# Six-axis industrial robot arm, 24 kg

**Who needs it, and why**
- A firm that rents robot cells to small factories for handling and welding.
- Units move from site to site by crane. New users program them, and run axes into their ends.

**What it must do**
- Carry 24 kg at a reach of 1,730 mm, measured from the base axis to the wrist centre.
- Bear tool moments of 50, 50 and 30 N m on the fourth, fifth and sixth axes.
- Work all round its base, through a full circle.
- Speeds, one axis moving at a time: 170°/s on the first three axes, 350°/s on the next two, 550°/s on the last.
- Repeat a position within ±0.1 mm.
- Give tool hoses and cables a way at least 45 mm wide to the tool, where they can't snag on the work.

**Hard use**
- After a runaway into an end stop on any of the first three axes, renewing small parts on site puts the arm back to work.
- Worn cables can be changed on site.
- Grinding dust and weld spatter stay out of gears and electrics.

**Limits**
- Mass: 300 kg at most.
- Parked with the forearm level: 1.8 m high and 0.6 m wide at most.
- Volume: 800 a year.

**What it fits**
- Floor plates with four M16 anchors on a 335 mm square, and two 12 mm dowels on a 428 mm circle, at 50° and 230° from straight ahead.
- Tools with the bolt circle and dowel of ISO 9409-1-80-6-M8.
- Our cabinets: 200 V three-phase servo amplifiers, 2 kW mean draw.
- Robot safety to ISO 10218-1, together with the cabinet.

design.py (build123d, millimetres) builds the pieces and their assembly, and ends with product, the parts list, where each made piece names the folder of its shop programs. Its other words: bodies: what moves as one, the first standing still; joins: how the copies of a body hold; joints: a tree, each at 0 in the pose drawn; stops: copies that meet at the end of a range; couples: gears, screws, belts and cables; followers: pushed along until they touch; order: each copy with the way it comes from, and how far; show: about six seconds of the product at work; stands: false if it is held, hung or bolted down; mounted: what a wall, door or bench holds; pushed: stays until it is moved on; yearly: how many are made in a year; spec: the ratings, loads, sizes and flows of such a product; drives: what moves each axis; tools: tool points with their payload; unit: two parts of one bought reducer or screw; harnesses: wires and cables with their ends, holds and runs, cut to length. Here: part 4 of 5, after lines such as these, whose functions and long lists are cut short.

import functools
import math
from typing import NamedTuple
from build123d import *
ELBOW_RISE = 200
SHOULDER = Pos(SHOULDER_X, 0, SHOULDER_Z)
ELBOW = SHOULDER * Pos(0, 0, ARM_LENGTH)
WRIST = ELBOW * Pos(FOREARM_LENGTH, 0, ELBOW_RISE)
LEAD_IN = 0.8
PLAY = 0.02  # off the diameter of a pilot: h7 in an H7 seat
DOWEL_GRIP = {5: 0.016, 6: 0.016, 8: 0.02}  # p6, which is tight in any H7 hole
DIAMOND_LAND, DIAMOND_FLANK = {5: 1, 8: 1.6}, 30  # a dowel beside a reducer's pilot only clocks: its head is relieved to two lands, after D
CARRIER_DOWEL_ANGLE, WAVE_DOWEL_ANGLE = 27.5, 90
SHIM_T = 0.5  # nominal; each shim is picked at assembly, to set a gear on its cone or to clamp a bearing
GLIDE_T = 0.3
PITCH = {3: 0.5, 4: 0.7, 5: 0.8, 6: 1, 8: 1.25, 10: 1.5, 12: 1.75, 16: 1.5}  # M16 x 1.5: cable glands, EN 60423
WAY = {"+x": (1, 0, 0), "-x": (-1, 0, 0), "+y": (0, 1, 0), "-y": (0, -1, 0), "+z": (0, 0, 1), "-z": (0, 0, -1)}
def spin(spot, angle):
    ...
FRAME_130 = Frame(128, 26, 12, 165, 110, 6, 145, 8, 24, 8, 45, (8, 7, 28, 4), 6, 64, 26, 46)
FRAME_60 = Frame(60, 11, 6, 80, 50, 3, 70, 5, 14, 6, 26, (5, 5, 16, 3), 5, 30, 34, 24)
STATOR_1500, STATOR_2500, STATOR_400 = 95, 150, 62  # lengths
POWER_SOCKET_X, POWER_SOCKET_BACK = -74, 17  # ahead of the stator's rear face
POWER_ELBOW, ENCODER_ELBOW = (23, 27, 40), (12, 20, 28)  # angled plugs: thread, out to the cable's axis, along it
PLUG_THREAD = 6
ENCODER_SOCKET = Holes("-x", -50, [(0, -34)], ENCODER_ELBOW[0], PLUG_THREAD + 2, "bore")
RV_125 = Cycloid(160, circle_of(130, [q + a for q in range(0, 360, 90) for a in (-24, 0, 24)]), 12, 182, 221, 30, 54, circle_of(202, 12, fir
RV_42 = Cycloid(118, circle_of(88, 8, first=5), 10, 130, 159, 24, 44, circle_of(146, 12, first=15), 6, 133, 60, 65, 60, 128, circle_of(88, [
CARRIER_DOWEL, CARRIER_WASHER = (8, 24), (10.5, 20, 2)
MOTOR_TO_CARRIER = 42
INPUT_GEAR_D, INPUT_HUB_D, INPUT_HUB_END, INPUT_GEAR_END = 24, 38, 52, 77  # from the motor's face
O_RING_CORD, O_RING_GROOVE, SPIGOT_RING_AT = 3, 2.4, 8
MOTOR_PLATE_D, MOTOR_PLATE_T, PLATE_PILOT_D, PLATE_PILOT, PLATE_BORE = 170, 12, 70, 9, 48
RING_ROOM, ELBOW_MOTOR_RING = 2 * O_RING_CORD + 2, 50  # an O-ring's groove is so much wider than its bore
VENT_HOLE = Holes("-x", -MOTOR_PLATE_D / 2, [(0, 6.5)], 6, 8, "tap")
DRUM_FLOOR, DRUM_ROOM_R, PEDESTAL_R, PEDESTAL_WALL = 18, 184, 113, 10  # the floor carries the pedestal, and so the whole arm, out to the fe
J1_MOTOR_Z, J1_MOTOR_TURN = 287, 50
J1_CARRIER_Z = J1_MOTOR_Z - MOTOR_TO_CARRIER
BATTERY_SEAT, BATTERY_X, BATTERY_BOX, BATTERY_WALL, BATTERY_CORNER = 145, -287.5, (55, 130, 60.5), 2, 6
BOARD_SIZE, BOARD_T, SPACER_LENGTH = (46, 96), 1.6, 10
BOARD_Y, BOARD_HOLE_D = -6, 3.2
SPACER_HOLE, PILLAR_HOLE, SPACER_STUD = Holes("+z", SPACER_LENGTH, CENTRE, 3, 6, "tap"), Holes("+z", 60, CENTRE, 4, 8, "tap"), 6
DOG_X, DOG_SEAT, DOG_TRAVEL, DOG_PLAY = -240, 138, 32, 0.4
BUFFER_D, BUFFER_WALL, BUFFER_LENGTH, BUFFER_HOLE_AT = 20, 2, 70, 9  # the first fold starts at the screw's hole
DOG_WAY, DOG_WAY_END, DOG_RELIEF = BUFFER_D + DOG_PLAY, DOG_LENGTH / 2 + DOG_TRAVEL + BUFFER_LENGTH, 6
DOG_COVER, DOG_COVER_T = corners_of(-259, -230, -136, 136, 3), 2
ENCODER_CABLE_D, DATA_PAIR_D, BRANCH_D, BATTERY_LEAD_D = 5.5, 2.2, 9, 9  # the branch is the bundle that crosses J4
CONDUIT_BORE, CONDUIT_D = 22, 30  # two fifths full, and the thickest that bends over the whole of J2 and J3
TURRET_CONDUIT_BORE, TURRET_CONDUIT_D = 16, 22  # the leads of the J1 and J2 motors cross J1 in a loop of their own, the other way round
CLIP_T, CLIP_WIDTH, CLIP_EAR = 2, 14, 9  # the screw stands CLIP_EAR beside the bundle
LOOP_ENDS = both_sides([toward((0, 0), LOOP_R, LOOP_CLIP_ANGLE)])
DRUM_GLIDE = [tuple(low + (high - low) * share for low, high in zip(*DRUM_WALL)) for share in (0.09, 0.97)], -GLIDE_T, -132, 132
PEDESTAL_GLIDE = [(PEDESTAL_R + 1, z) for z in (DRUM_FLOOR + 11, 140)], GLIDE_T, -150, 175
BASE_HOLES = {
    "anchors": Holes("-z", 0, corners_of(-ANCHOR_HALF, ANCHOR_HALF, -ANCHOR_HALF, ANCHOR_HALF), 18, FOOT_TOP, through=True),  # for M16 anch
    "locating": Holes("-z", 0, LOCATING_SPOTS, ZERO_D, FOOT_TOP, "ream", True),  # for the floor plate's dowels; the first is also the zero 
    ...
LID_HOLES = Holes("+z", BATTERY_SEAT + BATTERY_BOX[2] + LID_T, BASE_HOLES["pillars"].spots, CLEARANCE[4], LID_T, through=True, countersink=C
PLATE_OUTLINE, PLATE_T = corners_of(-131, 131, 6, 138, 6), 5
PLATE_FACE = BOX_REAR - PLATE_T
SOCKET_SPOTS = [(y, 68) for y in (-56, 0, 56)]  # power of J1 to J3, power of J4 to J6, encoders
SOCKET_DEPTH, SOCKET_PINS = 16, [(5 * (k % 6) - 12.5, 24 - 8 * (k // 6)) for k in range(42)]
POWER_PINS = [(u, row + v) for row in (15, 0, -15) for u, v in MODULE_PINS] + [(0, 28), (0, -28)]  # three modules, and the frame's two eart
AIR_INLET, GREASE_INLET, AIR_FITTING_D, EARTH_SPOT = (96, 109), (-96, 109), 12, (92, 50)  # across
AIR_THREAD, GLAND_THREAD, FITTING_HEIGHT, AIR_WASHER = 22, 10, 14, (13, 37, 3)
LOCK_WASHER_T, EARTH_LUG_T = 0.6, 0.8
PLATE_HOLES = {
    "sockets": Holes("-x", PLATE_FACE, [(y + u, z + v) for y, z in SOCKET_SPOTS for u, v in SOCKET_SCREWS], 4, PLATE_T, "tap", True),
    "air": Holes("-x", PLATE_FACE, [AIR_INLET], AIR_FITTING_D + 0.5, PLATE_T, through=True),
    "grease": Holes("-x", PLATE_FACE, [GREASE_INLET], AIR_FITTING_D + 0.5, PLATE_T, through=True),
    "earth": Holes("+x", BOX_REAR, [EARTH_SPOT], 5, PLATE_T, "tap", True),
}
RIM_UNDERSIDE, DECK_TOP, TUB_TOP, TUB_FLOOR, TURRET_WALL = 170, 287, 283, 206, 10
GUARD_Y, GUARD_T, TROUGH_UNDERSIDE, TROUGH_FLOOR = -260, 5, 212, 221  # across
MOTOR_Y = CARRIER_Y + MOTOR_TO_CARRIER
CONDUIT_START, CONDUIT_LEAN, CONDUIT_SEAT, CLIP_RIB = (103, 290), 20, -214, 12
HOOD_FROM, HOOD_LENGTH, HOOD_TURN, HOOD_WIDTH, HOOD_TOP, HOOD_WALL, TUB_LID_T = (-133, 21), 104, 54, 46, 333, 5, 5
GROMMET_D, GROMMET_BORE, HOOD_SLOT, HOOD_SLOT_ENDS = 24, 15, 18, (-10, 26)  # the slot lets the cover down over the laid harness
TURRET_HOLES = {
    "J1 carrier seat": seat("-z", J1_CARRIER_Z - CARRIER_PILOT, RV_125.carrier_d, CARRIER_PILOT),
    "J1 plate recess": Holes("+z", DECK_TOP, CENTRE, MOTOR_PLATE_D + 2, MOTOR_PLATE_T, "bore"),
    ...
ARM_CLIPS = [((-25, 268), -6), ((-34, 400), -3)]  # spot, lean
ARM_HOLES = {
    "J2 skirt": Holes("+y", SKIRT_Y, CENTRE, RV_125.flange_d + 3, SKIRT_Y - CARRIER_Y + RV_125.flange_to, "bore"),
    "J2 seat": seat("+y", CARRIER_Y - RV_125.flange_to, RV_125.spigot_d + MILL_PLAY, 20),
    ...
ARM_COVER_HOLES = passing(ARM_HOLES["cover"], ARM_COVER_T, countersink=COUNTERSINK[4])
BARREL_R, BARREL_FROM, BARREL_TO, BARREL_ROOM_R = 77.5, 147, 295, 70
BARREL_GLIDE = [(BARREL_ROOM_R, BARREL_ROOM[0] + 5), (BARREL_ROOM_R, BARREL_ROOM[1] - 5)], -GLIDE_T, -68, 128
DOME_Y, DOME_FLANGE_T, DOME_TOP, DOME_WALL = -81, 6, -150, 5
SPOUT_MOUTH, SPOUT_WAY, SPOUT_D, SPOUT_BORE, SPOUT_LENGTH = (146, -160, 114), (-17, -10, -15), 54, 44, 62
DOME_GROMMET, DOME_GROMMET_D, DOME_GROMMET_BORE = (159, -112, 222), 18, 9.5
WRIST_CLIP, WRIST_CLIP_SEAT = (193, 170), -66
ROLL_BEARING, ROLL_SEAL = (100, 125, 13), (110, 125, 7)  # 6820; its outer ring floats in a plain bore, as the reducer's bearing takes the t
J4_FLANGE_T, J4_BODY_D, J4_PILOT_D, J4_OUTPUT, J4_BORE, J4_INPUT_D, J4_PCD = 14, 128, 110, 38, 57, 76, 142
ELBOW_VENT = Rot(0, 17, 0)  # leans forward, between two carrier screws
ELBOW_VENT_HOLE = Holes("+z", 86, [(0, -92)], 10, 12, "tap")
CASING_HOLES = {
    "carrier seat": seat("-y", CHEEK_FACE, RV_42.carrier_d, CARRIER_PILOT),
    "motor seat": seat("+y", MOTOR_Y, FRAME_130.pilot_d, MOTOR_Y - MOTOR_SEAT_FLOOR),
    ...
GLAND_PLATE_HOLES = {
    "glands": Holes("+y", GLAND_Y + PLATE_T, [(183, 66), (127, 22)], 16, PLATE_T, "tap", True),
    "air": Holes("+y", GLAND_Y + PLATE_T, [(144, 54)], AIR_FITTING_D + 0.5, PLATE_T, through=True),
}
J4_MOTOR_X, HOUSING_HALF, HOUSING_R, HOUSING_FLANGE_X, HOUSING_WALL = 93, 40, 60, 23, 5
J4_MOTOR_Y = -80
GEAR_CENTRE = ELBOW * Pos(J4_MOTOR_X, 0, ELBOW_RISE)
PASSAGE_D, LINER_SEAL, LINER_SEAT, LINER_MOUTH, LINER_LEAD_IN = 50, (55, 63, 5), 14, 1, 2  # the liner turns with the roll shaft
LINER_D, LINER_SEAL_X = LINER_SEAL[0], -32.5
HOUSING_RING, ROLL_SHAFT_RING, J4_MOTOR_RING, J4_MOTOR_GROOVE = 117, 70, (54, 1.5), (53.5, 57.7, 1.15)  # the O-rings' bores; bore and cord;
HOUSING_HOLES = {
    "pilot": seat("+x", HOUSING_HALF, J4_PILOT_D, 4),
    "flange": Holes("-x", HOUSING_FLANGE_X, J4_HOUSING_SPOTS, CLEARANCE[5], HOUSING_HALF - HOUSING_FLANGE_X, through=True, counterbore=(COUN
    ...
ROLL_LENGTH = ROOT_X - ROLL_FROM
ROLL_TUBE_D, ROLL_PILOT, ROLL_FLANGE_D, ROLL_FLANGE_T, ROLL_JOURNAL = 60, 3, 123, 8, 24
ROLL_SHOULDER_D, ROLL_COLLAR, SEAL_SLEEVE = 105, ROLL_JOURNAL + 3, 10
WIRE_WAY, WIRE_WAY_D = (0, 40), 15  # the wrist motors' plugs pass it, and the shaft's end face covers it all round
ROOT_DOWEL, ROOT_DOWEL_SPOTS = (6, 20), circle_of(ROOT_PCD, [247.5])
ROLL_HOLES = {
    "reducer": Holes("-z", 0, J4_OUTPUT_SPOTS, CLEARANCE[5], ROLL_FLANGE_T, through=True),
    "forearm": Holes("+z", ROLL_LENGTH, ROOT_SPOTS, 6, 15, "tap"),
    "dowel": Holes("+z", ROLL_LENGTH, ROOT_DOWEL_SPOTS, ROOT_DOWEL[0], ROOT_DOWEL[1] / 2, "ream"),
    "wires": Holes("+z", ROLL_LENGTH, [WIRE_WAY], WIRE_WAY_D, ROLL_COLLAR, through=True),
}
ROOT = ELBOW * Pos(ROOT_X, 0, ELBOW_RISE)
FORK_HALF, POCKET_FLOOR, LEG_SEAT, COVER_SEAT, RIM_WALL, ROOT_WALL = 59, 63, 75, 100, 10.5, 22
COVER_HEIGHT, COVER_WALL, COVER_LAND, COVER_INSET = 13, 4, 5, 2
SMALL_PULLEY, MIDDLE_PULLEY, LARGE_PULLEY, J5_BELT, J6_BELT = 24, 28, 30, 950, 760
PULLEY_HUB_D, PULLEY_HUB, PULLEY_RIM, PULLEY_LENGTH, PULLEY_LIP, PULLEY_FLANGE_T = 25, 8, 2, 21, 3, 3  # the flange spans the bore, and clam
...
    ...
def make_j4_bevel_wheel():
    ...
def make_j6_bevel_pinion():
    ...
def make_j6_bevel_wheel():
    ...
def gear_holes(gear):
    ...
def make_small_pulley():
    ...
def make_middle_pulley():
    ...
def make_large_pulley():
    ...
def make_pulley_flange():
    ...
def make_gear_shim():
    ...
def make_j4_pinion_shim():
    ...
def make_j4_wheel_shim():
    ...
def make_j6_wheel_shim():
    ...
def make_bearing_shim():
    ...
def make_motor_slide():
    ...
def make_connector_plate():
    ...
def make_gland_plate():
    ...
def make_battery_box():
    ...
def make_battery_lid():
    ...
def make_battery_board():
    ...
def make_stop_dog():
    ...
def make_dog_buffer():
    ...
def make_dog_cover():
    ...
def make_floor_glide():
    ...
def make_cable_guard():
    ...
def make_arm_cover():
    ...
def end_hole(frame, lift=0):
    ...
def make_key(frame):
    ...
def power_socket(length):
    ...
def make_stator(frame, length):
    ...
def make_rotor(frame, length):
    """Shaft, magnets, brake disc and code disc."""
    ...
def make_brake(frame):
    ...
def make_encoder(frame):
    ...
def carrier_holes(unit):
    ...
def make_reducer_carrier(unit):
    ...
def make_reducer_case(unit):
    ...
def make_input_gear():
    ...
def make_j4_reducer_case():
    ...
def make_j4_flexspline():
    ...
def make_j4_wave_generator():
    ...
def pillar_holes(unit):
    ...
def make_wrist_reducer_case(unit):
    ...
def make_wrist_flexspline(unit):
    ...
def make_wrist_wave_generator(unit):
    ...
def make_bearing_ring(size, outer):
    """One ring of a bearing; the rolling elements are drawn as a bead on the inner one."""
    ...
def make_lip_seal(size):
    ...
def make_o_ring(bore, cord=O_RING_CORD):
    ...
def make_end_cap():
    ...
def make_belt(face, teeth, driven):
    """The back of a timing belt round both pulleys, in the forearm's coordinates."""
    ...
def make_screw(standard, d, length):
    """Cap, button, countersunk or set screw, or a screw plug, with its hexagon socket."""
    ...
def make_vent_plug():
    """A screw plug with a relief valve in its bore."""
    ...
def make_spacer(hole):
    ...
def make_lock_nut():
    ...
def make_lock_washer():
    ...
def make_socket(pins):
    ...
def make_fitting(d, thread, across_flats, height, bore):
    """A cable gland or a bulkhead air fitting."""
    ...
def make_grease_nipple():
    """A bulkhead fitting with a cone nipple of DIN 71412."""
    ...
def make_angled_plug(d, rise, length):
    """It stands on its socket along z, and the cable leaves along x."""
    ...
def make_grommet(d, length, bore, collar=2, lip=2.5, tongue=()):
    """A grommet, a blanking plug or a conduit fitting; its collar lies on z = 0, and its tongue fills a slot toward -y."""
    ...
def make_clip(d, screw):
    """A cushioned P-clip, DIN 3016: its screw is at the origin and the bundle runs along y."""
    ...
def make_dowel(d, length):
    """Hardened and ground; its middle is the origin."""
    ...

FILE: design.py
def make_diamond_dowel(d, length):
    """The shank, under z = 0, is pressed in; the head is a slip fit on its two lands, which look along y."""
    shank, head, end, slope = (d + DOWEL_GRIP[d]) / 2, (d - PLAY) / 2, length / 2, math.tan(math.radians(DIAMOND_FLANK))
    tip = head + DIAMOND_LAND[d] / 2 / slope
    with BuildPart() as dowel:
        turned([(0, -end), (shank - 0.5, -end), (shank, 0.5 - end), (shank, 0), (head, 0), (head, end - LEAD_IN), (head - LEAD_IN, end), (0, end)])
        with BuildSketch():
            Circle(d)
            Polygon((tip * slope, 0), (0, tip), (-tip * slope, 0), (0, -tip), mode=Mode.SUBTRACT)
        extrude(amount=end, mode=Mode.SUBTRACT)
    return dowel.part


def make_washer(bore, d, thickness):
    with BuildPart() as washer:
        sleeve(bore, d, 0, thickness)
    return washer.part


def make_glide_tape(edges, thickness, start, end):
    """Tape on a round wall, between two edges of (radius, z) and two angles."""
    with BuildPart() as tape:
        section = outline([*edges, *((r + thickness, z) for r, z in edges[::-1])])
        revolve(Rot(0, 0, start) * (Plane.XZ * section), Axis.Z, end - start)
    return tape.part


# ======== Where the pieces sit

def facing(face, at, spot=(0, 0), x_dir=None):
    """A place on a face, z pointing the way that the face looks."""
    return Plane(plane(face[1], at).from_local_coords(spot), x_dir or ((0, 1, 0) if face[1] == "x" else (1, 0, 0)), WAY[face]).location


def up(z):
    return Pos(0, 0, z)


def clip_on(frame, holes, bundles):
    """A clip on each of these holes, its loop toward the bundle."""
    sketch = plane(holes.face[1], holes.at)
    return [frame * facing(holes.face, holes.at, spot, sketch.from_local_coords(bundle) - sketch.from_local_coords(spot)) for spot, bundle in zip(holes.spots, bundles)]


def over(frame, holes, lift=0):
    return [frame * place for place in places(holes, lift)]


FLOOR = Location()
MOTOR = {
    1: facing("-z", J1_MOTOR_Z, x_dir=spin((-1, 0), J1_MOTOR_TURN)),
    2: SHOULDER * facing("-y", MOTOR_Y),
    3: ELBOW * facing("-y", MOTOR_Y),
    4: GEAR_CENTRE * facing("+y", J4_MOTOR_Y, x_dir=(-1, 0, 0)),
    5: ROOT * facing("-y", -LEG_SEAT, (WRIST_MOTOR_X["-y"], WRIST_MOTOR_Z)),
    6: ROOT * facing("+y", LEG_SEAT, (WRIST_MOTOR_X["+y"], WRIST_MOTOR_Z)),
}
MAIN_AXES, WRIST_AXES = (1, 2, 3), (4, 5, 6)
FRAME = {n: FRAME_130 if n in MAIN_AXES else FRAME_60 for n in MOTOR}
STATOR = {1: STATOR_1500, 2: STATOR_2500, 3: STATOR_1500, 4: STATOR_400, 5: STATOR_400, 6: STATOR_400}
BRAKE = {n: MOTOR[n] * up(-STATOR[n]) for n in MOTOR}
ENCODER = {n: BRAKE[n] * up(-FRAME[n].brake) for n in MOTOR}
POWER_PLUG = {n: MOTOR[n] * facing("-x", POWER_SOCKET_X, (0, POWER_SOCKET_BACK - STATOR[n]), (0, 1, 0) if n == 1 else (0, 0, -1)) for n in MAIN_AXES}
ENCODER_PLUG = {n: ENCODER[n] * facing("-x", ENCODER_SOCKET.at, ENCODER_SOCKET.spots[0], (0, 1 if n == 1 else -1, 0)) for n in MAIN_AXES}
REDUCER = {n: MOTOR[n] * up(MOTOR_TO_CARRIER) for n in MAIN_AXES} | {4: GEAR_CENTRE * facing("+x", HOUSING_HALF), 5: WRIST * facing("-y", -OUTPUT_Y), 6: WRIST * facing("+y", OUTPUT_Y)}
J1_CASE = facing("-z", J1_CARRIER_Z)
BELT_SHAFTS = [MOTOR[5], REDUCER[5] * up(WAVE_NOSE), REDUCER[6] * up(WAVE_NOSE), MOTOR[6]]
ROLL_SHAFT = REDUCER[4] * up(J4_OUTPUT)
ROLL_BEARING_AT = ROLL_SHAFT * up(ROLL_LENGTH - ROLL_JOURNAL)
ROLL_SEAL_AT = ELBOW * facing("+x", BARREL_TO - ROLL_SEAL[2], (0, ELBOW_RISE))
EAR_BEARING_AT = WRIST * facing("+y", HEAD_HALF - EAR_BEARING[2])  # its inner ring slides on the J6 reducer's greased nose, so the teeth alone take the preload
J6_PINION_AT = WRIST * facing("-y", -J6_PRELOAD)
TOOL_AXIS = WRIST * facing("+x", 0)
BOARD = Pos(BATTERY_X, BOARD_Y, BATTERY_SEAT + SPACER_LENGTH)
SOCKETS = [facing("-x", PLATE_FACE, spot) for spot in SOCKET_SPOTS]
AIR_FITTINGS = over(FLOOR, PLATE_HOLES["air"]) + over(ELBOW, GLAND_PLATE_HOLES["air"], AIR_WASHER[2])
AIR_WASHER_AT = AIR_FITTINGS[1] * up(-AIR_WASHER[2])
(SUMP_FITTING,), (GREASE_NIPPLE,) = over(FLOOR, BASE_HOLES["grease"]), over(FLOOR, PLATE_HOLES["grease"])
EARTH_SEATS = over(FLOOR, PLATE_HOLES["earth"]) + over(FLOOR, BASE_HOLES["earth"])
GLANDS = over(ELBOW, GLAND_PLATE_HOLES["glands"])
J4_VENT, = over(GEAR_CENTRE, HOUSING_HOLES["vent"], -HOUSING_HOLES["vent"].counterbore[1])
TRUNK_CLIPS, LEAD_CLIPS = zip(clip_on(FLOOR, BASE_HOLES["clip"], LOOP_ENDS), clip_on(FLOOR, TURRET_HOLES["trunk clip"], LOOP_ENDS))
CONDUIT_CLIPS = clip_on(FLOOR, TURRET_HOLES["conduit clip"], [CONDUIT_START]) + clip_on(SHOULDER, ARM_HOLES["clips"], [spot for spot, _ in ARM_CLIPS])
BRANCH_CLIP, = clip_on(ELBOW, CASING_HOLES["clip"], [WRIST_CLIP])
HOOD_MOUTH, HOOD_TAIL = HOOD * facing("+x", HOOD_LENGTH + 0.4, (0, HOOD_AXIS_Z)), HOOD * facing("-x", -0.4, (0, HOOD_AXIS_Z))
DOME_OUTLET = ELBOW * facing("-x", DOME_GROMMET[0] - 0.8, DOME_GROMMET[1:])
ROLL_OUTLET = ROLL_SHAFT * facing("-z", ROLL_LENGTH - ROLL_COLLAR, WIRE_WAY)
STOPS = over(FLOOR, TURRET_HOLES["stops"]) + over(ELBOW, CASING_HOLES["stops"])
BUFFERS = [facing(face, -sum(WAY[face]) * DOG_WAY_END, (DOG_X, DOG_SEAT + BUFFER_D / 2), WAY["+z"]) for face in ("-y", "+y")]
CARRIER_WASHERS = over(ELBOW, CASING_HOLES["carrier"], -CASING_HOLES["carrier"].counterbore[1])
ROOT_WASHERS = over(ROLL_SHAFT, ROLL_HOLES["forearm"], ROOT_SEAT)
HEAD_WASHERS = over(WRIST, HEAD_HOLES["reducer"], -HEAD_WASHER_SEAT[1])
SLIDE_WASHERS = {n: over(ROOT, leg_holes(face)["slide"], SLIDE_T) for n, face in ((5, "-y"), (6, "+y"))}

CAP, BUTTON, SUNK, PLUG = "ISO4762", "ISO7380", "ISO10642", "sealing screw plug"
# Cap screws are class 12.9. All screws take threadlocker, plugs a thread sealant, and the faces of the bearing cap and covers a liquid gasket; none is drawn
SCREWS = {  # body, standard, thread, length, places
    "Buffer screw": ("base", BUTTON, 4, 30, over(FLOOR, BASE_HOLES["buffers"], BUFFER_D + DOG_COVER_T)),
    "Dog cover screw": ("base", BUTTON, 4, 8, over(FLOOR, BASE_HOLES["dog cover"], DOG_COVER_T)),
    "J1 case screw": ("base", CAP, 10, 40, over(FLOOR, BASE_HOLES["reducer"], RV_125.flange_to - RV_125.flange_from)),
    "Floor clip screw": ("base", CAP, 6, 12, over(FLOOR, BASE_HOLES["clip"], CLIP_T)),
    "Plate screw": ("base", BUTTON, 5, 12, over(FLOOR, BASE_HOLES["plate"], PLATE_T)),
    "Socket screw": ("base", CAP, 4, 8, over(FLOOR, PLATE_HOLES["sockets"], 4)),
    "Earth screw": ("base", CAP, 5, 6, over(FLOOR, PLATE_HOLES["earth"], LOCK_WASHER_T + EARTH_LUG_T)),
    "Base earth screw": ("base", CAP, 5, 10, over(FLOOR, BASE_HOLES["earth"], LOCK_WASHER_T + EARTH_LUG_T)),
    "Board screw": ("base", CAP, 3, 6, over(FLOOR, BASE_HOLES["spacers"], SPACER_LENGTH + BOARD_T)),
    "Battery lid screw": ("base", SUNK, 4, 10, over(FLOOR, LID_HOLES)),
    "J1 carrier screw": ("turret", CAP, 12, 35, over(FLOOR, TURRET_HOLES["J1 carrier"], -TURRET_HOLES["J1 carrier"].counterbore[1])),
    "J2 carrier screw": ("turret", CAP, 12, 35, over(FLOOR, TURRET_HOLES["J2 carrier"], -TURRET_HOLES["J2 carrier"].counterbore[1])),
    "J1 motor screw": ("turret", CAP, 8, 40, over(FLOOR, TURRET_HOLES["J1 motor"], MOTOR_PLATE_T + FRAME_130.flange)),
    "J2 motor screw": ("turret", CAP, 8, 40, over(FLOOR, TURRET_HOLES["J2 motor"], MOTOR_PLATE_T + FRAME_130.flange)),
    "Vent plug": ("turret", "ISO4026", 6, 6, over(MOTOR[1], VENT_HOLE, -0.2) + over(MOTOR[2], VENT_HOLE, -0.2)),
    "Tub clip screw": ("turret", CAP, 6, 12, over(FLOOR, TURRET_HOLES["trunk clip"], CLIP_T)),
    "Trough clip screw": ("turret", CAP, 6, 12, over(FLOOR, TURRET_HOLES["conduit clip"], CLIP_T)),
    "Tub cover screw": ("turret", BUTTON, 5, 12, over(FLOOR, TURRET_HOLES["lid"], TUB_LID_T)),
    "Guard screw": ("turret", CAP, 6, 16, over(FLOOR, TURRET_HOLES["guard"], GUARD_T)),
    "J2 case screw": ("lower arm", CAP, 10, 40, over(SHOULDER, ARM_HOLES["J2 case"], RV_125.flange_to - RV_125.flange_from)),
    "J3 case screw": ("lower arm", CAP, 6, 30, over(SHOULDER, ARM_HOLES["J3 case"], RV_42.flange_to - RV_42.flange_from)),
    "Arm grease plug": ("lower arm", PLUG, 10, 8, over(SHOULDER, ARM_HOLES["J2 grease"]) + over(SHOULDER, ARM_HOLES["J3 grease"])),
    "Arm clip screw": ("lower arm", CAP, 6, 12, over(SHOULDER, ARM_HOLES["clips"], CLIP_T)),
    "Arm cover screw": ("lower arm", SUNK, 4, 10, over(SHOULDER, ARM_COVER_HOLES)),
    "J3 carrier screw": ("casing", CAP, 10, 40, [place * up(CARRIER_WASHER[2]) for place in CARRIER_WASHERS]),
    "J3 motor screw": ("casing", CAP, 8, 30, over(ELBOW, CASING_HOLES["motor"], FRAME_130.flange)),
    "Casing plug": ("casing", PLUG, 10, 8, over(ELBOW * ELBOW_VENT, ELBOW_VENT_HOLE)),
    "J4 case screw": ("casing", CAP, 5, 20, over(REDUCER[4], J4_UNIT_HOLES["case"], -J4_UNIT_HOLES["case"].counterbore[1])),
    "Housing screw": ("casing", CAP, 5, 20, over(GEAR_CENTRE, HOUSING_HOLES["flange"], -HOUSING_HOLES["flange"].counterbore[1])),
    "J4 motor screw": ("casing", CAP, 5, 16, over(GEAR_CENTRE, HOUSING_HOLES["motor"], FRAME_60.flange)),
    "J4 oil plug": ("casing", "ISO4026", 10, 10, over(GEAR_CENTRE, HOUSING_HOLES["filler"], -HOUSING_HOLES["filler"].counterbore[1]) + over(GEAR_CENTRE, HOUSING_HOLES["drain"], -1.5)),
    "Gland cover screw": ("casing", BUTTON, 4, 12, over(ELBOW, CASING_HOLES["gland plate"], PLATE_T)),
    "Barrel clip screw": ("casing", CAP, 4, 8, over(ELBOW, CASING_HOLES["clip"], CLIP_T)),
    "Entry cover screw": ("casing", CAP, 4, 14, over(ELBOW, CASING_HOLES["dome"], DOME_FLANGE_T)),
    "J4 set screw": ("J4 rotor", "ISO4026", 5, 8, over(MOTOR[4] * up(-J4_MOTOR_Y), SET_SCREW_HOLE)),
    "J4 wheel screw": ("J4 input", CAP, 3, 16, over(GEAR_CENTRE * facing("-x", 0), gear_holes(J4_WHEEL))),
    "Roll shaft screw": ("forearm", CAP, 5, 16, over(REDUCER[4], J4_UNIT_HOLES["output"], ROLL_FLANGE_T)),

    "Root screw": ("forearm", CAP, 6, 35, [place * up(ROOT_WASHER[2]) for place in ROOT_WASHERS]),
    "J5 case screw": ("forearm", CAP, 5, 25, over(ROOT, leg_holes("-y")["reducer"], WAVE_25.flange_t)),
    "J6 case screw": ("forearm", CAP, 4, 20, over(ROOT, leg_holes("+y")["reducer"], WAVE_20.flange_t)),
    "J5 slide screw": ("forearm", CAP, 5, 16, [place * up(SLIDE_WASHER[2]) for place in SLIDE_WASHERS[5]]),
    "J6 slide screw": ("forearm", CAP, 5, 16, [place * up(SLIDE_WASHER[2]) for place in SLIDE_WASHERS[6]]),
    "J5 motor screw": ("forearm", CAP, 5, 12, over(MOTOR[5], SLIDE_HOLES._replace(face="-z", at=-FRAME_60.flange))),
    "J6 motor screw": ("forearm", CAP, 5, 12, over(MOTOR[6], SLIDE_HOLES._replace(face="-z", at=-FRAME_60.flange))),
    "Right cover screw": ("forearm", CAP, 4, 12, over(ROOT, leg_holes("-y")["cover"], COVER_LAND)),
    "Tip cover screw": ("forearm", CAP, 5, 12, over(ROOT, TIP_PILLARS, COVER_LAND)),
    "Left cover screw": ("forearm", CAP, 4, 12, over(ROOT, leg_holes("+y")["cover"], COVER_LAND)),
    "Head screw": ("head", CAP, 6, 20, [place * up(HEAD_WASHER[2]) for place in HEAD_WASHERS]),
    "Cap screw": ("head", CAP, 4, 10, over(TOOL_AXIS, CAP_HOLES, -CAP_HOLES.counterbore[1])),
    "Head grease plug": ("head", CAP, 6, 8, over(WRIST, HEAD_HOLES["grease"], -HEAD_HOLES["grease"].counterbore[1])),
    "Head vent plug": ("head", "ISO4026", 6, 6, over(WRIST, HEAD_HOLES["vent"], -HEAD_HOLES["vent"].counterbore[1])),
    "J6 pinion screw": ("J6 pinion", CAP, 6, 16, over(J6_PINION_AT, gear_holes(J6_PINION), -gear_holes(J6_PINION).counterbore[1])),
    "Flange screw": ("flange", CAP, 4, 30, over(TOOL_AXIS, FLANGE_HOLES["wheel"], -FLANGE_HOLES["wheel"].counterbore[1])),
    **{f"J{n} gear screw": (f"J{n} rotor", CAP, 6, 45, [MOTOR[n] * up(INPUT_GEAR_END)]) for n in MAIN_AXES},
}


def screws(name):
    _, standard, d, length, seats = SCREWS[name]
    return [place * make_screw(standard, d, length) for place in seats]


if __name__ == "__main__":
    assembly = Compound(children=[
        FLOOR * make_base(),  # Base-1
        FLOOR * make_connector_plate(),  # Connector plate-1
        Pos(BATTERY_X, 0, BATTERY_SEAT) * make_battery_box(),  # Battery box-1
        FLOOR * make_battery_lid(),  # Battery lid-1
        BOARD * make_battery_board(),  # Battery board-1
        Pos(DOG_X, 0, DOG_SEAT) * make_stop_dog(),  # Stop dog-1
        *[place * make_dog_buffer() for place in BUFFERS],  # Dog buffer
        FLOOR * make_dog_cover(),  # Dog cover-1
        up(DRUM_FLOOR) * Rot(0, 0, 180) * make_floor_glide(),  # Floor glide-1
        FLOOR * make_turret(),  # Turret-1
        FLOOR * make_tub_cover(),  # Tub cover-1
        FLOOR * make_cable_guard(),  # Cable guard-1
        *[place * make_stop_pad() for place in STOPS],  # Stop pad
        *[MOTOR[n] * make_motor_plate() for n in (1, 2)],  # Motor plate
        SHOULDER * make_lower_arm(),  # Lower arm-1
        SHOULDER * make_arm_cover(),  # Arm cover-1
        ELBOW * make_elbow_casing(),  # Elbow casing-1
        ELBOW * make_entry_cover(),  # Entry cover-1
        ELBOW * make_gland_plate(),  # Gland plate-1
        GEAR_CENTRE * make_gear_housing(),  # Gear housing-1
        GEAR_CENTRE * facing("+x", -HOUSING_HALF) * make_liner(),  # Liner-1
        MOTOR[4] * up(FRAME_60.shoulder) * make_j4_pinion_shim(),  # J4 pinion shim-1
        GEAR_CENTRE * facing("+x", J4_WHEEL_BACK) * make_j4_wheel_shim(),  # J4 wheel shim-1
        ROLL_SHAFT * make_roll_shaft(),  # Roll shaft-1
        ROLL_BEARING_AT * up(ROLL_BEARING[2]) * make_seal_sleeve(),  # Seal sleeve-1
        ROOT * make_forearm(),  # Forearm-1
        ROOT * make_right_cover(),  # Right cover-1
        ROOT * make_left_cover(),  # Left cover-1
        *[MOTOR[n] * make_motor_slide() for n in (5, 6)],  # Motor slide
        *[shaft * up(FRAME_60.shoulder) * make_small_pulley() for shaft in BELT_SHAFTS[::2]],  # Small pulley
        BELT_SHAFTS[1] * up(FRAME_60.shoulder) * make_middle_pulley(),  # Middle pulley-1
        MOTOR[6] * up(FRAME_60.shoulder) * make_large_pulley(),  # Large pulley-1
        *[shaft * up(FRAME_60.shoulder + PULLEY_LENGTH) * make_pulley_flange() for shaft in BELT_SHAFTS],  # Pulley flange
        WRIST * make_wrist_head(),  # Wrist head-1
        TOOL_AXIS * make_head_liner(),  # Head liner-1
        REDUCER[6] * up(-SHIM_T) * make_gear_shim(),  # Gear shim-1
        TOOL_AXIS * up(J6_WHEEL_BACK) * make_j6_wheel_shim(),  # J6 wheel shim-1
        TOOL_AXIS * up(BEARING_END) * make_bearing_shim(),  # Bearing shim-1
        TOOL_AXIS * make_bearing_cap(),  # Bearing cap-1
        TOOL_AXIS * make_tool_flange(),  # Tool flange-1
        *[MOTOR[n] * make_stator(FRAME_130, STATOR_1500) for n in (1, 3)],  # Main motor stator
        *[MOTOR[n] * make_rotor(FRAME_130, STATOR_1500) for n in (1, 3)],  # Main motor rotor
        *[BRAKE[n] * make_brake(FRAME_130) for n in (1, 3)],  # Main motor brake
        *[ENCODER[n] * make_encoder(FRAME_130) for n in (1, 3)],  # Main motor encoder
        MOTOR[2] * make_stator(FRAME_130, STATOR_2500),  # Shoulder motor stator-1
        MOTOR[2] * make_rotor(FRAME_130, STATOR_2500),  # Shoulder motor rotor-1
        BRAKE[2] * make_brake(FRAME_130),  # Shoulder motor brake-1
        ENCODER[2] * make_encoder(FRAME_130),  # Shoulder motor encoder-1
        *[MOTOR[n] * make_stator(FRAME_60, STATOR_400) for n in WRIST_AXES],  # Wrist motor stator
        *[MOTOR[n] * make_rotor(FRAME_60, STATOR_400) for n in WRIST_AXES],  # Wrist motor rotor
        *[BRAKE[n] * make_brake(FRAME_60) for n in WRIST_AXES],  # Wrist motor brake
        *[ENCODER[n] * make_encoder(FRAME_60) for n in WRIST_AXES],  # Wrist motor encoder
        *[MOTOR[n] * make_key(FRAME_130) for n in MAIN_AXES],  # Large key
        *[shaft * make_key(FRAME_60) for shaft in [*BELT_SHAFTS, MOTOR[4]]],  # Small key
        *[place * make_reducer_case(RV_125) for place in (J1_CASE, REDUCER[2])],  # Main reducer case
        *[REDUCER[n] * make_reducer_carrier(RV_125) for n in (1, 2)],  # Main reducer carrier
        *[MOTOR[n] * make_input_gear() for n in (1, 2)],  # Main input gear
        REDUCER[3] * make_reducer_case(RV_42),  # Elbow reducer case-1
        REDUCER[3] * make_reducer_carrier(RV_42),  # Elbow reducer carrier-1
        MOTOR[3] * make_input_gear(),  # Elbow input gear-1
        *[REDUCER[n] * up(RV_125.flange_to + SPIGOT_RING_AT) * make_o_ring(RV_125.spigot_ring) for n in (1, 2)],  # Main case ring
        *[REDUCER[n] * up(O_RING_GROOVE / 2) * make_o_ring(RV_125.face_ring) for n in (1, 2)],  # Main carrier ring
        REDUCER[3] * up(RV_42.flange_to + SPIGOT_RING_AT) * make_o_ring(RV_42.spigot_ring),  # Elbow case ring-1
        REDUCER[3] * up(O_RING_GROOVE / 2) * make_o_ring(RV_42.face_ring),  # Elbow carrier ring-1
        *[MOTOR[n] * up(O_RING_GROOVE / 2) * make_o_ring(FRAME_130.pilot_d) for n in (1, 2)],  # Motor ring
        *[MOTOR[n] * up(MOTOR_PLATE_T + O_RING_GROOVE / 2) * make_o_ring(PLATE_PILOT_D) for n in (1, 2)],  # Plate ring
        MOTOR[3] * up(FRAME_130.pilot + O_RING_GROOVE / 2) * make_o_ring(ELBOW_MOTOR_RING),  # Elbow motor ring-1
        REDUCER[4] * up(O_RING_GROOVE / 2) * make_o_ring(HOUSING_RING),  # Housing ring-1
        ROLL_SHAFT * up(-O_RING_GROOVE / 2) * make_o_ring(ROLL_SHAFT_RING),  # Roll shaft ring-1
        MOTOR[4] * up(J4_MOTOR_GROOVE[2] / 2) * make_o_ring(*J4_MOTOR_RING),  # J4 motor ring-1
        J4_VENT * make_vent_plug(),  # J4 vent plug-1
        MOTOR[4] * up(-J4_MOTOR_Y) * make_j4_bevel_pinion(),  # J4 bevel pinion-1
        GEAR_CENTRE * facing("-x", 0) * make_j4_bevel_wheel(),  # J4 bevel wheel-1
        J6_PINION_AT * make_j6_bevel_pinion(),  # J6 bevel pinion-1
        WRIST * facing("-x", 0, x_dir=(0, -1, 0)) * make_j6_bevel_wheel(),  # J6 bevel wheel-1
        REDUCER[4] * make_j4_reducer_case(),  # J4 reducer case-1
        REDUCER[4] * make_j4_flexspline(),  # J4 flexspline-1
        REDUCER[4] * make_j4_wave_generator(),  # J4 wave generator-1
        REDUCER[5] * make_wrist_reducer_case(WAVE_25),  # J5 reducer case-1
        REDUCER[5] * make_wrist_flexspline(WAVE_25),  # J5 flexspline-1
        REDUCER[5] * make_wrist_wave_generator(WAVE_25),  # J5 wave generator-1
        REDUCER[6] * make_wrist_reducer_case(WAVE_20),  # J6 reducer case-1
        REDUCER[6] * make_wrist_flexspline(WAVE_20),  # J6 flexspline-1
        REDUCER[6] * make_wrist_wave_generator(WAVE_20),  # J6 wave generator-1
        ROOT * make_belt("-y", SMALL_PULLEY, MIDDLE_PULLEY),  # J5 belt-1
        ROOT * make_belt("+y", LARGE_PULLEY, SMALL_PULLEY),  # J6 belt-1
        ROLL_BEARING_AT * make_bearing_ring(ROLL_BEARING, True),  # Roll bearing outer-1
        ROLL_BEARING_AT * make_bearing_ring(ROLL_BEARING, False),  # Roll bearing inner-1
        ROLL_SEAL_AT * make_lip_seal(ROLL_SEAL),  # Roll seal-1
        GEAR_CENTRE * facing("-x", LINER_SEAL_X) * make_lip_seal(LINER_SEAL),  # Liner seal-1
        EAR_BEARING_AT * make_bearing_ring(EAR_BEARING, True),  # Ear bearing outer-1
        EAR_BEARING_AT * make_bearing_ring(EAR_BEARING, False),  # Ear bearing inner-1
        TOOL_AXIS * up(BEARING_X) * make_bearing_ring(FLANGE_BEARING, True),  # Flange bearing outer-1
        TOOL_AXIS * up(BEARING_X) * make_bearing_ring(FLANGE_BEARING, False),  # Flange bearing inner-1
        TOOL_AXIS * up(CAP_FACE - FLANGE_SEAL[2]) * make_lip_seal(FLANGE_SEAL),  # Flange seal-1
        TOOL_AXIS * up(WHEEL_SEAL_X) * make_lip_seal(LINER_SEAL),  # Liner seal-2
        WRIST * facing("+y", END_CAP_SEAT) * make_end_cap(),  # End cap-1
        *[place * Rot(0, 0, CARRIER_DOWEL_ANGLE) * make_diamond_dowel(*CARRIER_DOWEL) for place in over(ELBOW, CASING_HOLES["dowels"])],  # Carrier dowel
        *[place * make_washer(*CARRIER_WASHER) for place in CARRIER_WASHERS],  # Carrier washer
        *[place * make_washer(*ROOT_WASHER) for place in ROOT_WASHERS],  # Root washer
        *[place * make_washer(*HEAD_WASHER) for place in HEAD_WASHERS],  # Head washer
        *[place * make_washer(*SLIDE_WASHER) for place in SLIDE_WASHERS[5] + SLIDE_WASHERS[6]],  # Slide washer
        AIR_WASHER_AT * make_washer(*AIR_WASHER),  # Air washer-1
        *[place * make_dowel(*ROOT_DOWEL) for place in over(ROLL_SHAFT, ROLL_HOLES["dowel"])],  # Root dowel
        *[place * Rot(0, 0, WAVE_DOWEL_ANGLE) * make_diamond_dowel(*WAVE_DOWEL) for place in over(WRIST, HEAD_HOLES["dowels"])],  # Head dowel
        FLOOR * make_glide_tape(*DRUM_GLIDE),  # Drum glide tape-1
        FLOOR * make_glide_tape(*PEDESTAL_GLIDE),  # Pedestal glide tape-1
        ELBOW * facing("+x", 0, (0, ELBOW_RISE)) * make_glide_tape(*BARREL_GLIDE),  # Barrel glide tape-1
        *[place * make_spacer(SPACER_HOLE) for place in places(BASE_HOLES["spacers"])],  # Spacer
        *[place * Rot(0, 0, 90) * make_spacer(PILLAR_HOLE) for place in places(BASE_HOLES["pillars"])],  # Pillar
        *[place * make_spacer(TIP_PILLAR_HOLE) for place in over(ROOT, TIP_PILLARS, -TIP_PILLAR_HOLE.at)],  # Tip pillar
        *[place * up(-PLATE_T) * Rot(180, 0, 0) * make_lock_nut() for place in (AIR_FITTINGS[0], GREASE_NIPPLE, AIR_WASHER_AT)],  # Lock nut
        *[place * make_lock_washer() for place in EARTH_SEATS],  # Earth lock washer
        SUMP_FITTING * make_fitting(BASE_HOLES["grease"].d, GLAND_THREAD, 14, FITTING_HEIGHT, 4),  # Sump fitting-1
        GREASE_NIPPLE * make_grease_nipple(),  # Grease nipple-1
        places(BASE_HOLES["battery lead"])[0] * make_grommet(BASE_HOLES["battery lead"].d, BASE_HOLES["battery lead"].depth, BATTERY_LEAD_D),  # Battery grommet-1
        *[POWER_PLUG[n] * make_angled_plug(*POWER_ELBOW) for n in MAIN_AXES],  # Power plug
        *[ENCODER_PLUG[n] * make_angled_plug(*ENCODER_ELBOW) for n in MAIN_AXES],  # Encoder plug
        SOCKETS[0] * make_socket(POWER_PINS),  # Power socket-1
        SOCKETS[1] * make_socket(SOCKET_PINS),  # Wrist power socket-1
        SOCKETS[2] * make_socket(SOCKET_PINS),  # Encoder socket-1
        *[place * make_fitting(AIR_FITTING_D, AIR_THREAD, 19, FITTING_HEIGHT, 4) for place in AIR_FITTINGS],  # Air fitting
        GLANDS[0] * make_fitting(16, GLAND_THREAD, 22, 20, 7),  # Gland-1
        GLANDS[1] * make_fitting(16, GLAND_THREAD, 22, 20, ENCODER_CABLE_D + 0.8),  # Signal gland-1
        *[place * make_clip(CONDUIT_D, 6) for place in TRUNK_CLIPS],  # Trunk clip
        *[place * make_clip(TURRET_CONDUIT_D, 6) for place in LEAD_CLIPS],  # Lead clip
        *[place * make_clip(CONDUIT_D, 6) for place in CONDUIT_CLIPS],  # Conduit clip
        BRANCH_CLIP * make_clip(BRANCH_D, 4),  # Branch clip-1
        ELBOW * SPOUT.location * make_grommet(SPOUT_BORE, 14, CONDUIT_D, 10),  # Conduit fitting-1
        HOOD_MOUTH * make_grommet(GROMMET_D, HOOD_WALL + 1, GROMMET_BORE, tongue=(HOOD_SLOT, HOOD_AXIS_Z - TUB_TOP)),  # Hood grommet-1
        HOOD_TAIL * make_grommet(GROMMET_D, HOOD_WALL + 1, 0),  # Hood plug-1
        DOME_OUTLET * make_grommet(DOME_GROMMET_D, DOME_WALL + 2, DOME_GROMMET_BORE),  # Dome grommet-1
        ROLL_OUTLET * make_grommet(WIRE_WAY_D, 10, BRANCH_D, lip=1.5),  # Roll grommet-1
        *[shaft * up(FRAME_60.shoulder + PULLEY_LENGTH + PULLEY_FLANGE_T) * make_screw(BUTTON, 5, 12) for shaft in BELT_SHAFTS],  # Pulley screw
        *screws("Buffer screw"),  # Buffer screw
        *screws("Dog cover screw"),  # Dog cover screw
        *screws("J1 case screw"),  # J1 case screw
        *screws("Floor clip screw"),  # Floor clip screw
        *screws("Plate screw"),  # Plate screw
        *screws("Socket screw"),  # Socket screw
        *screws("Earth screw"),  # Earth screw
        *screws("Base earth screw"),  # Base earth screw
        *screws("Board screw"),  # Board screw
        *screws("Battery lid screw"),  # Battery lid screw
        *screws("J1 carrier screw"),  # J1 carrier screw
        *screws("J2 carrier screw"),  # J2 carrier screw
        *screws("J1 motor screw"),  # J1 motor screw
        *screws("J2 motor screw"),  # J2 motor screw
        *screws("Vent plug"),  # Vent plug
        *screws("Tub clip screw"),  # Tub clip screw
        *screws("Trough clip screw"),  # Trough clip screw
        *screws("Tub cover screw"),  # Tub cover screw
        *screws("Guard screw"),  # Guard screw
        *screws("J2 case screw"),  # J2 case screw
        *screws("J3 case screw"),  # J3 case screw
        *screws("Arm grease plug"),  # Arm grease plug
        *screws("Arm clip screw"),  # Arm clip screw
        *screws("Arm cover screw"),  # Arm cover screw
        *screws("J3 carrier screw"),  # J3 carrier screw
        *screws("J3 motor screw"),  # J3 motor screw
        *screws("Casing plug"),  # Casing plug
        *screws("J4 case screw"),  # J4 case screw
        *screws("Housing screw"),  # Housing screw
        *screws("J4 motor screw"),  # J4 motor screw
        *screws("J4 oil plug"),  # J4 oil plug
        *screws("Gland cover screw"),  # Gland cover screw
        *screws("Barrel clip screw"),  # Barrel clip screw
        *screws("Entry cover screw"),  # Entry cover screw
        *screws("J4 set screw"),  # J4 set screw
        *screws("J4 wheel screw"),  # J4 wheel screw
        *screws("Roll shaft screw"),  # Roll shaft screw
        *screws("Root screw"),  # Root screw
        *screws("J5 case screw"),  # J5 case screw
        *screws("J6 case screw"),  # J6 case screw
        *screws("J5 slide screw"),  # J5 slide screw
        *screws("J6 slide screw"),  # J6 slide screw
        *screws("J5 motor screw"),  # J5 motor screw
        *screws("J6 motor screw"),  # J6 motor screw
        *screws("Right cover screw"),  # Right cover screw
        *screws("Tip cover screw"),  # Tip cover screw
        *screws("Left cover screw"),  # Left cover screw
        *screws("Head screw"),  # Head screw
        *screws("Cap screw"),  # Cap screw
        *screws("Head grease plug"),  # Head grease plug
        *screws("Head vent plug"),  # Head vent plug
        *screws("J6 pinion screw"),  # J6 pinion screw
        *screws("Flange screw"),  # Flange screw
        *screws("J1 gear screw"),  # J1 gear screw
        *screws("J2 gear screw"),  # J2 gear screw
        *screws("J3 gear screw"),  # J3 gear screw
    ])


# ======== The product

PAINT = "#00706d paint"
IRON, ALUMINIUM, SHEET = "ductile iron", "aluminium A356", "mild steel S235"
MOTOR_NAME = {1: ("Main", 1), 2: ("Shoulder", 1), 3: ("Main", 2), 4: ("Wrist", 1), 5: ("Wrist", 2), 6: ("Wrist", 3)}
INPUT_GEAR = {1: "Main input gear-1", 2: "Main input gear-2", 3: "Elbow input gear-1"}
MAIN_RATIO, ELBOW_RATIO, J4_RATIO, J5_RATIO, J6_RATIO = 120, 125, 50, 80, 50


def made(material, finish, *names):
    return {name: {"folder": name.lower().replace(" ", "_"), "material": material, "finish": finish} for name in names}


def bought(what, grams, finish="steel", material="steel", threads=()):
    return {"bought": what, "grams": grams, "finish": finish, "material": material, "threads": list(threads)}


def tapped(holes, fine=0):
    return [{"male": False, "d": holes.d, "pitch": fine or PITCH[holes.d], "from": at(place), "to": at(place, 0, 0, -holes.depth)} for place in places(holes)]


def stud(d, length, fine=0):
    return [{"male": True, "d": d, "pitch": fine or PITCH[d], "from": [0, 0, 0], "to": [0, 0, -length]}]


def at(place, x=0, y=0, z=0):
    return list((place * Pos(x, y, z)).position)


def way(place, x=0, y=0, z=1):
    return list((place * Pos(x, y, z)).position - place.position)


def servo(name, what, frame, length, grams):
    power, signal = (tapped(socket, 1) if frame == FRAME_130 else [] for socket in (power_socket(length), ENCODER_SOCKET))
    parts = [("stator", PAINT, power), ("rotor", "steel", tapped(end_hole(frame))), ("brake", PAINT, []), ("encoder", PAINT, signal)]
    return {f"{name} motor {part}": bought(what, g, finish, threads=threads) for (part, finish, threads), g in zip(parts, grams)}


def cycloidal(name, what, unit, grams):
    return {f"{name} reducer case": bought(what, grams[0], "blackened steel"), f"{name} reducer carrier": bought(what, grams[1], threads=tapped(carrier_holes(unit))),
            f"{name} input gear": bought(what, 310), f"{name} case ring": {"bought": f"ORING {unit.spigot_ring}x{O_RING_CORD}"}, f"{name} carrier ring": {"bought": f"ORING {unit.face_ring}x{O_RING_CORD}"}}

def wrist_reducer(joint, unit, ratio, rating, grams):
    what = f"strain wave reducer unit, size {unit.size}, {ratio}:1, {rating}, body {unit.nose_d}, flange {unit.flange_d}, with crossed-roller output bearing; output face and input shaft to order"
    parts = [("reducer case", tapped(pillar_holes(unit))), ("flexspline", tapped(WAVE_OUTPUT_HOLES)), ("wave generator", tapped(end_hole(FRAME_60, WAVE_NOSE)))]
    return {f"{joint} {part}": bought(what, g, threads=threads) for (part, threads), g in zip(parts, grams)}


def dowel_pin(d, length):
    return bought(f"hardened dowel pin, {d} p6 x {length}", round(d * d * length / 162))


def diamond_pin(d, length):
    return bought(f"hardened diamond pin, shank {d} p6, head {d} f7, {length} long", round(d * d * length / 200, 1))


def bearing(name, what, grams):
    return {f"{name} bearing {ring}": bought(what, grams / 2) for ring in ("outer", "inner")}


def motor(n, *parts):
    name, copy = MOTOR_NAME[n]
    return [f"{name} motor {part}-{copy}" for part in parts or ("stator", "brake", "encoder")]


def every(name):
    return [f"{name}-{k + 1}" for k in range(len(SCREWS[name][4]))]


def put(face, travel, *copies):
    return {"put": list(copies), "from": list(WAY.get(face, face) if isinstance(face, str) else face), "travel": travel}


def drive_in(name, travel=0):
    *_, length, seats = SCREWS[name]
    return put(way(seats[0]), travel or length + 2, *every(name))


def group(name, first, *steps):
    return {"group": name, "steps": [{"put": first}, *steps]}


def main_motor_steps(n):
    """Key and input gear go on the motor at the bench; then it enters its reducer."""
    out = way(MOTOR[n])
    return [group(f"J{n} motor", motor(n) + motor(n, "rotor"), put(way(MOTOR[n], -1, 0, 0), 20, f"Large key-{n}"), put(out, 50, INPUT_GEAR[n]), drive_in(f"J{n} gear screw")),
            put([-v for v in out], 90, f"@J{n} motor"), drive_in(f"J{n} motor screw")]


def plate_steps(n, face):
    """The motor plate between its two O-rings."""
    return [put(face, 30, f"Plate ring-{n}"), group(f"J{n} plate", [f"Motor plate-{n}"], put(way(MOTOR[n], -1, 0, 0), 10, f"Vent plug-{n}")), put(face, 30, f"@J{n} plate"), put(face, 30, f"Motor ring-{n}")]


def reducer_steps(n, name, copy, face):
    return [group(f"J{n} reducer", [f"{name} reducer case-{copy}", f"{name} reducer carrier-{copy}"], put(way(REDUCER[n]), 30, f"{name} case ring-{copy}"), put(face, 10, f"{name} carrier ring-{copy}")),
            put(face, 100, f"@J{n} reducer"), drive_in(f"J{n} case screw")]


def belt_steps(n, face, shafts, pulleys, washers):
    """Motor on its slide, pulleys, belt and flanges of one leg."""
    inward = [-v for v in WAY[face]]
    return [group(f"J{n} motor", [f"Motor slide-{n - 4}"], put(inward, 40, *motor(n), *motor(n, "rotor")), drive_in(f"J{n} motor screw", 140), put("-x", 20, f"Small key-{shafts[0]}")),
            put(face, 160, f"@J{n} motor"), put(face, 10, *washers), drive_in(f"J{n} slide screw"), {"put": [f"Small key-{shafts[1]}"], "path": [[-4, 0, 0], [30 * v for v in WAY[face]]]},
            put(face, 30, *pulleys), put(face, 30, f"J{n} belt-1"), put(face, 10, *(f"Pulley flange-{k}" for k in shafts)), put(face, 15, *(f"Pulley screw-{k}" for k in shafts))]


J4_UNIT = f"flat hollow strain wave reducer unit, size 40, {J4_RATIO}:1, 96 N m (281 peak), for oil, with sealed crossed-roller output bearing; case and {J4_BORE} bore to order"
J4_GEARS, J6_GEARS = (f"matched {kind} bevel gear set, module {BEVEL_MODULE}, {gear.teeth}:{gear.mate}, case-hardened 60 HRC, flanks ground to DIN 3965 grade 5, bored to order"
                      for kind, gear in (("spiral", J4_PINION), ("zero-backlash, crowned straight", J6_PINION)))
RUBBER = ("black rubber", "rubber NBR")
PIECES = {
    **made(IRON, PAINT, "Base", "Turret", "Lower arm"),
    **made(ALUMINIUM, PAINT, "Tub cover", "Elbow casing", "Entry cover", "Gear housing", "Forearm", "Right cover", "Left cover", "Wrist head"),  # the foundry treats the links to T6
    **made(SHEET, PAINT, "Connector plate", "Battery box", "Battery lid", "Cable guard", "Arm cover", "Gland plate", "Dog cover"),
    **made(SHEET, "zinc steel", "Motor slide", "Pulley flange"),
    **made("aluminium 6061-T6", PAINT, "Motor plate", "Bearing cap"),
    **made("aluminium 6063-T6", PAINT, "Dog buffer", "Stop pad"),
    **made("aluminium 6061-T6", "aluminium", "Small pulley", "Middle pulley", "Large pulley"),
    **made("steel C45", "steel", "Roll shaft"),
    **made("bearing steel 100Cr6", "steel", "Seal sleeve"),
    **made("alloy steel 42CrMo4", PAINT, "Tool flange", "Stop dog"),
    **made("stainless steel 304", "stainless steel", "Gear shim", "J6 wheel shim", "J4 wheel shim", "Bearing shim"),
    **made("steel C45", "blackened steel", "Liner", "Head liner"),
    **made("PET", "white plastic", "Floor glide"),
    **made("FR4", "green", "Battery board"),
    **servo("Main", "AC servo motor 200 V 1.5 kW, 8.3 N m (23 peak), to 4500 rpm, frame 130, with shaft seal, 24 V brake and absolute encoder", FRAME_130, STATOR_1500, (6100, 2000, 1500, 400)),
    **servo("Shoulder", "AC servo motor 200 V 2.5 kW, 12 N m (36 peak), to 4500 rpm, frame 130, with shaft seal, 24 V brake and absolute encoder", FRAME_130, STATOR_2500, (9700, 3200, 1500, 400)),
    **servo("Wrist", "AC servo motor 200 V 400 W, 1.27 N m (3.8 peak), to 6000 rpm, frame 60, with shaft seal, 24 V brake and absolute encoder", FRAME_60, STATOR_400, (850, 350, 400, 100)),
    **cycloidal("Main", f"two-stage cycloidal reducer, size 125, {MAIN_RATIO}:1, 1225 N m, with main bearings, seal and input gear", RV_125, (5200, 8700)),
    **cycloidal("Elbow", f"two-stage cycloidal reducer, size 42, {ELBOW_RATIO}:1, 412 N m, with main bearings, seal and input gear", RV_42, (2600, 3700)),
    "J4 reducer case": bought(J4_UNIT, 1750, PAINT, threads=tapped(J4_UNIT_HOLES["housing"])),
    "J4 flexspline": bought(J4_UNIT, 1100, threads=tapped(J4_UNIT_HOLES["output"])),
    "J4 wave generator": bought(J4_UNIT, 600, threads=tapped(J4_UNIT_HOLES["input"])),
    "J4 bevel pinion": bought(J4_GEARS, 290, threads=tapped(SET_SCREW_HOLE)),
    "J4 bevel wheel": bought(J4_GEARS, 300),
    "J6 bevel pinion": bought(J6_GEARS, 155),
    "J6 bevel wheel": bought(J6_GEARS, 700, threads=tapped(gear_holes(J6_WHEEL))),
    "J4 pinion shim": bought("shim ring DIN 988, 14 x 20 x 0.5", 0.6),
    **wrist_reducer("J5", WAVE_25, J5_RATIO, "82 N m (178 peak)", (1130, 350, 260)),
    **wrist_reducer("J6", WAVE_20, J6_RATIO, "33 N m (73 peak)", (620, 290, 190)),
    **bearing("Roll", "ball bearing 6820-2RS C3, 100 x 125 x 13", 310),
    **bearing("Ear", "ball bearing 6814-2RS C3, 70 x 90 x 10", 140),
    **bearing("Flange", "crossed-roller bearing RA8008 CC0, preloaded, 80 x 96 x 8", 110),
    **{name: {"bought": f"ORING {bore}x{O_RING_CORD}"} for name, bore in (("Motor ring", FRAME_130.pilot_d), ("Plate ring", PLATE_PILOT_D), ("Elbow motor ring", ELBOW_MOTOR_RING),
                                                                       ("Housing ring", HOUSING_RING), ("Roll shaft ring", ROLL_SHAFT_RING))},
    "J4 motor ring": {"bought": "ORING {}x{}".format(*J4_MOTOR_RING)},
    "J4 vent plug": bought("gearbox breather plug M10, with a relief valve that opens at 0.2 bar", 7, PAINT, "brass", stud(HOUSING_HOLES["vent"].d, 8)),
    "Large key": bought("parallel key DIN 6885 A 8x7x28", 12),
    "Small key": bought("parallel key DIN 6885 A 5x5x16", 3),
    "J5 belt": bought(f"timing belt HTD {J5_BELT}-5M-9", 35, "black rubber", "rubber CR"),
    "J6 belt": bought(f"timing belt HTD {J6_BELT}-5M-9", 28, "black rubber", "rubber CR"),
    "Roll seal": bought("radial shaft seal 110 x 125 x 7", 32, *RUBBER),
    "Liner seal": bought("radial shaft seal 55 x 63 x 5", 7, *RUBBER),
    "Flange seal": bought("radial shaft seal 95 x 107 x 5", 15, *RUBBER),
    "End cap": bought("sealing end cap 45 x 4, rubber on a steel cup", 10, *RUBBER),  # only its 0.8 mm skin is rubber, which is squeezed by a fifth
    "Carrier dowel": diamond_pin(*CARRIER_DOWEL),
    "Root dowel": dowel_pin(*ROOT_DOWEL),
    "Head dowel": diamond_pin(*WAVE_DOWEL),
    "Carrier washer": bought("hardened washer ISO 7089, 10.5 x 20 x 2, 300 HV", 3.6, "blackened steel"),
    "Root washer": bought("hardened washer DIN 6340, 6.4 x 17 x 3", 4.6, "blackened steel"),
    "Head washer": bought("hardened washer ISO 7092, 6.4 x 11 x 1.6, 300 HV", 0.8, "blackened steel"),
    "Slide washer": bought("hardened washer ISO 7089, 5.3 x 10 x 1, 300 HV", 0.4, "blackened steel"),
    "Air washer": bought("large washer ISO 7093, 13 x 37 x 3", 22, PAINT),
    **{f"{name} glide tape": bought(f"self-adhesive glide tape of PTFE-coated glass cloth, {GLIDE_T} thick", grams, "brown plastic", "glass fabric") | {"flexible": True} for name, grams in (("Drum", 59), ("Pedestal", 45), ("Barrel", 10))},
    "Spacer": bought("hexagon spacer M3 x 10, male and female", 2, "brass", "brass", stud(3, 6) + tapped(SPACER_HOLE)),
    "Pillar": bought("hexagon spacer M4 x 60, male and female", 20, "brass", "brass", stud(4, 8) + tapped(PILLAR_HOLE)),
    "Tip pillar": bought("steel hexagon spacer M5 x 15, male and female", 6, "zinc steel", threads=stud(5, SPACER_STUD) + tapped(TIP_PILLAR_HOLE)),
    "Lock nut": {"bought": f"ISO4035 M{AIR_FITTING_D}"},
    "Earth lock washer": bought("serrated lock washer DIN 6798 A 5.3", 0.3, "zinc steel"),
    "Power socket": bought("heavy-duty bulkhead socket, size 10B, leading earth, three modules of 3 crimp contacts 830 V 40 A and 4 of 10 A", 230, PAINT, "aluminium"),
    "Wrist power socket": bought("heavy-duty bulkhead socket, size 10B, 42 crimp contacts, 250 V 10 A, coding pin left", 190, PAINT, "aluminium"),
    "Encoder socket": bought("heavy-duty bulkhead socket, size 10B, 42 crimp contacts, gold, coding pin right", 180, PAINT, "aluminium"),
    "Power plug": bought("angled motor plug M23, 6 poles, 630 V 28 A", 70, PAINT, "zinc", stud(POWER_ELBOW[0], PLUG_THREAD, 1)),
    "Encoder plug": bought("angled encoder plug M12, 8 poles", 20, PAINT, "zinc", stud(ENCODER_ELBOW[0], PLUG_THREAD, 1)),
    "Air fitting": bought("bulkhead push-in fitting M12 for 6 mm hose", 30, PAINT, "brass", stud(AIR_FITTING_D, AIR_THREAD)),
    "Sump fitting": bought("straight hose fitting M10 for 6 mm grease line", 14, "brass", "brass", stud(BASE_HOLES["grease"].d, GLAND_THREAD)),
    "Grease nipple": bought("bulkhead grease nipple M12 for 6 mm grease line", 25, PAINT, threads=stud(AIR_FITTING_D, AIR_THREAD)),
    "Battery grommet": bought(f"slit cable grommet 14 x {BATTERY_LEAD_D}, 12 long", 1, *RUBBER),
    **{name: bought(f"cable gland M16 x 1.5, for {cables} mm", 12, PAINT, "PA6", stud(16, GLAND_THREAD)) for name, cables in (("Gland", "5 to 10"), ("Signal gland", "4 to 8"))},
    "Trunk clip": bought(f"cushioned P-clip DIN 3016, {CONDUIT_D} mm", 20, "zinc steel"),
    "Lead clip": bought(f"cushioned P-clip DIN 3016, {TURRET_CONDUIT_D} mm", 15, "zinc steel"),
    "Conduit clip": bought(f"cushioned P-clip DIN 3016, {CONDUIT_D} mm", 24, PAINT),
    "Branch clip": bought(f"cushioned P-clip DIN 3016, {BRANCH_D} mm", 7, "zinc steel"),
    "Conduit fitting": bought(f"slit push-in rubber grommet for {CONDUIT_D} mm conduit", 30, PAINT, "rubber NBR"),
    "Hood grommet": bought(f"slit cable grommet {GROMMET_D} x {GROMMET_BORE} with tongue, for a slotted wall", 4, *RUBBER),
    "Hood plug": bought(f"blanking grommet {GROMMET_D}", 3, PAINT, "rubber NBR"),
    "Dome grommet": bought(f"slit cable grommet {DOME_GROMMET_D} x {DOME_GROMMET_BORE}", 3, *RUBBER),
    "Roll grommet": bought(f"slit cable grommet {WIRE_WAY_D} x {BRANCH_D}", 2, *RUBBER),
    "Pulley screw": {"bought": "ISO7380 M5x12"},
    **{name: bought(f"{PLUG} M{d}", d - 3, PAINT, threads=stud(d, length)) if standard == PLUG else {"bought": f"{standard} M{d}x{length}", "finish": PAINT if "cover" in name else "blackened steel"}
       for name, (_, standard, d, length, _) in SCREWS.items()},
}

WASHERS = {name: [f"{name} washer-{k + 1}" for k in range(len(seats))] for name, seats in (("Carrier", CARRIER_WASHERS), ("Root", ROOT_WASHERS), ("Head", HEAD_WASHERS), ("Slide", SLIDE_WASHERS[5] + SLIDE_WASHERS[6]))}
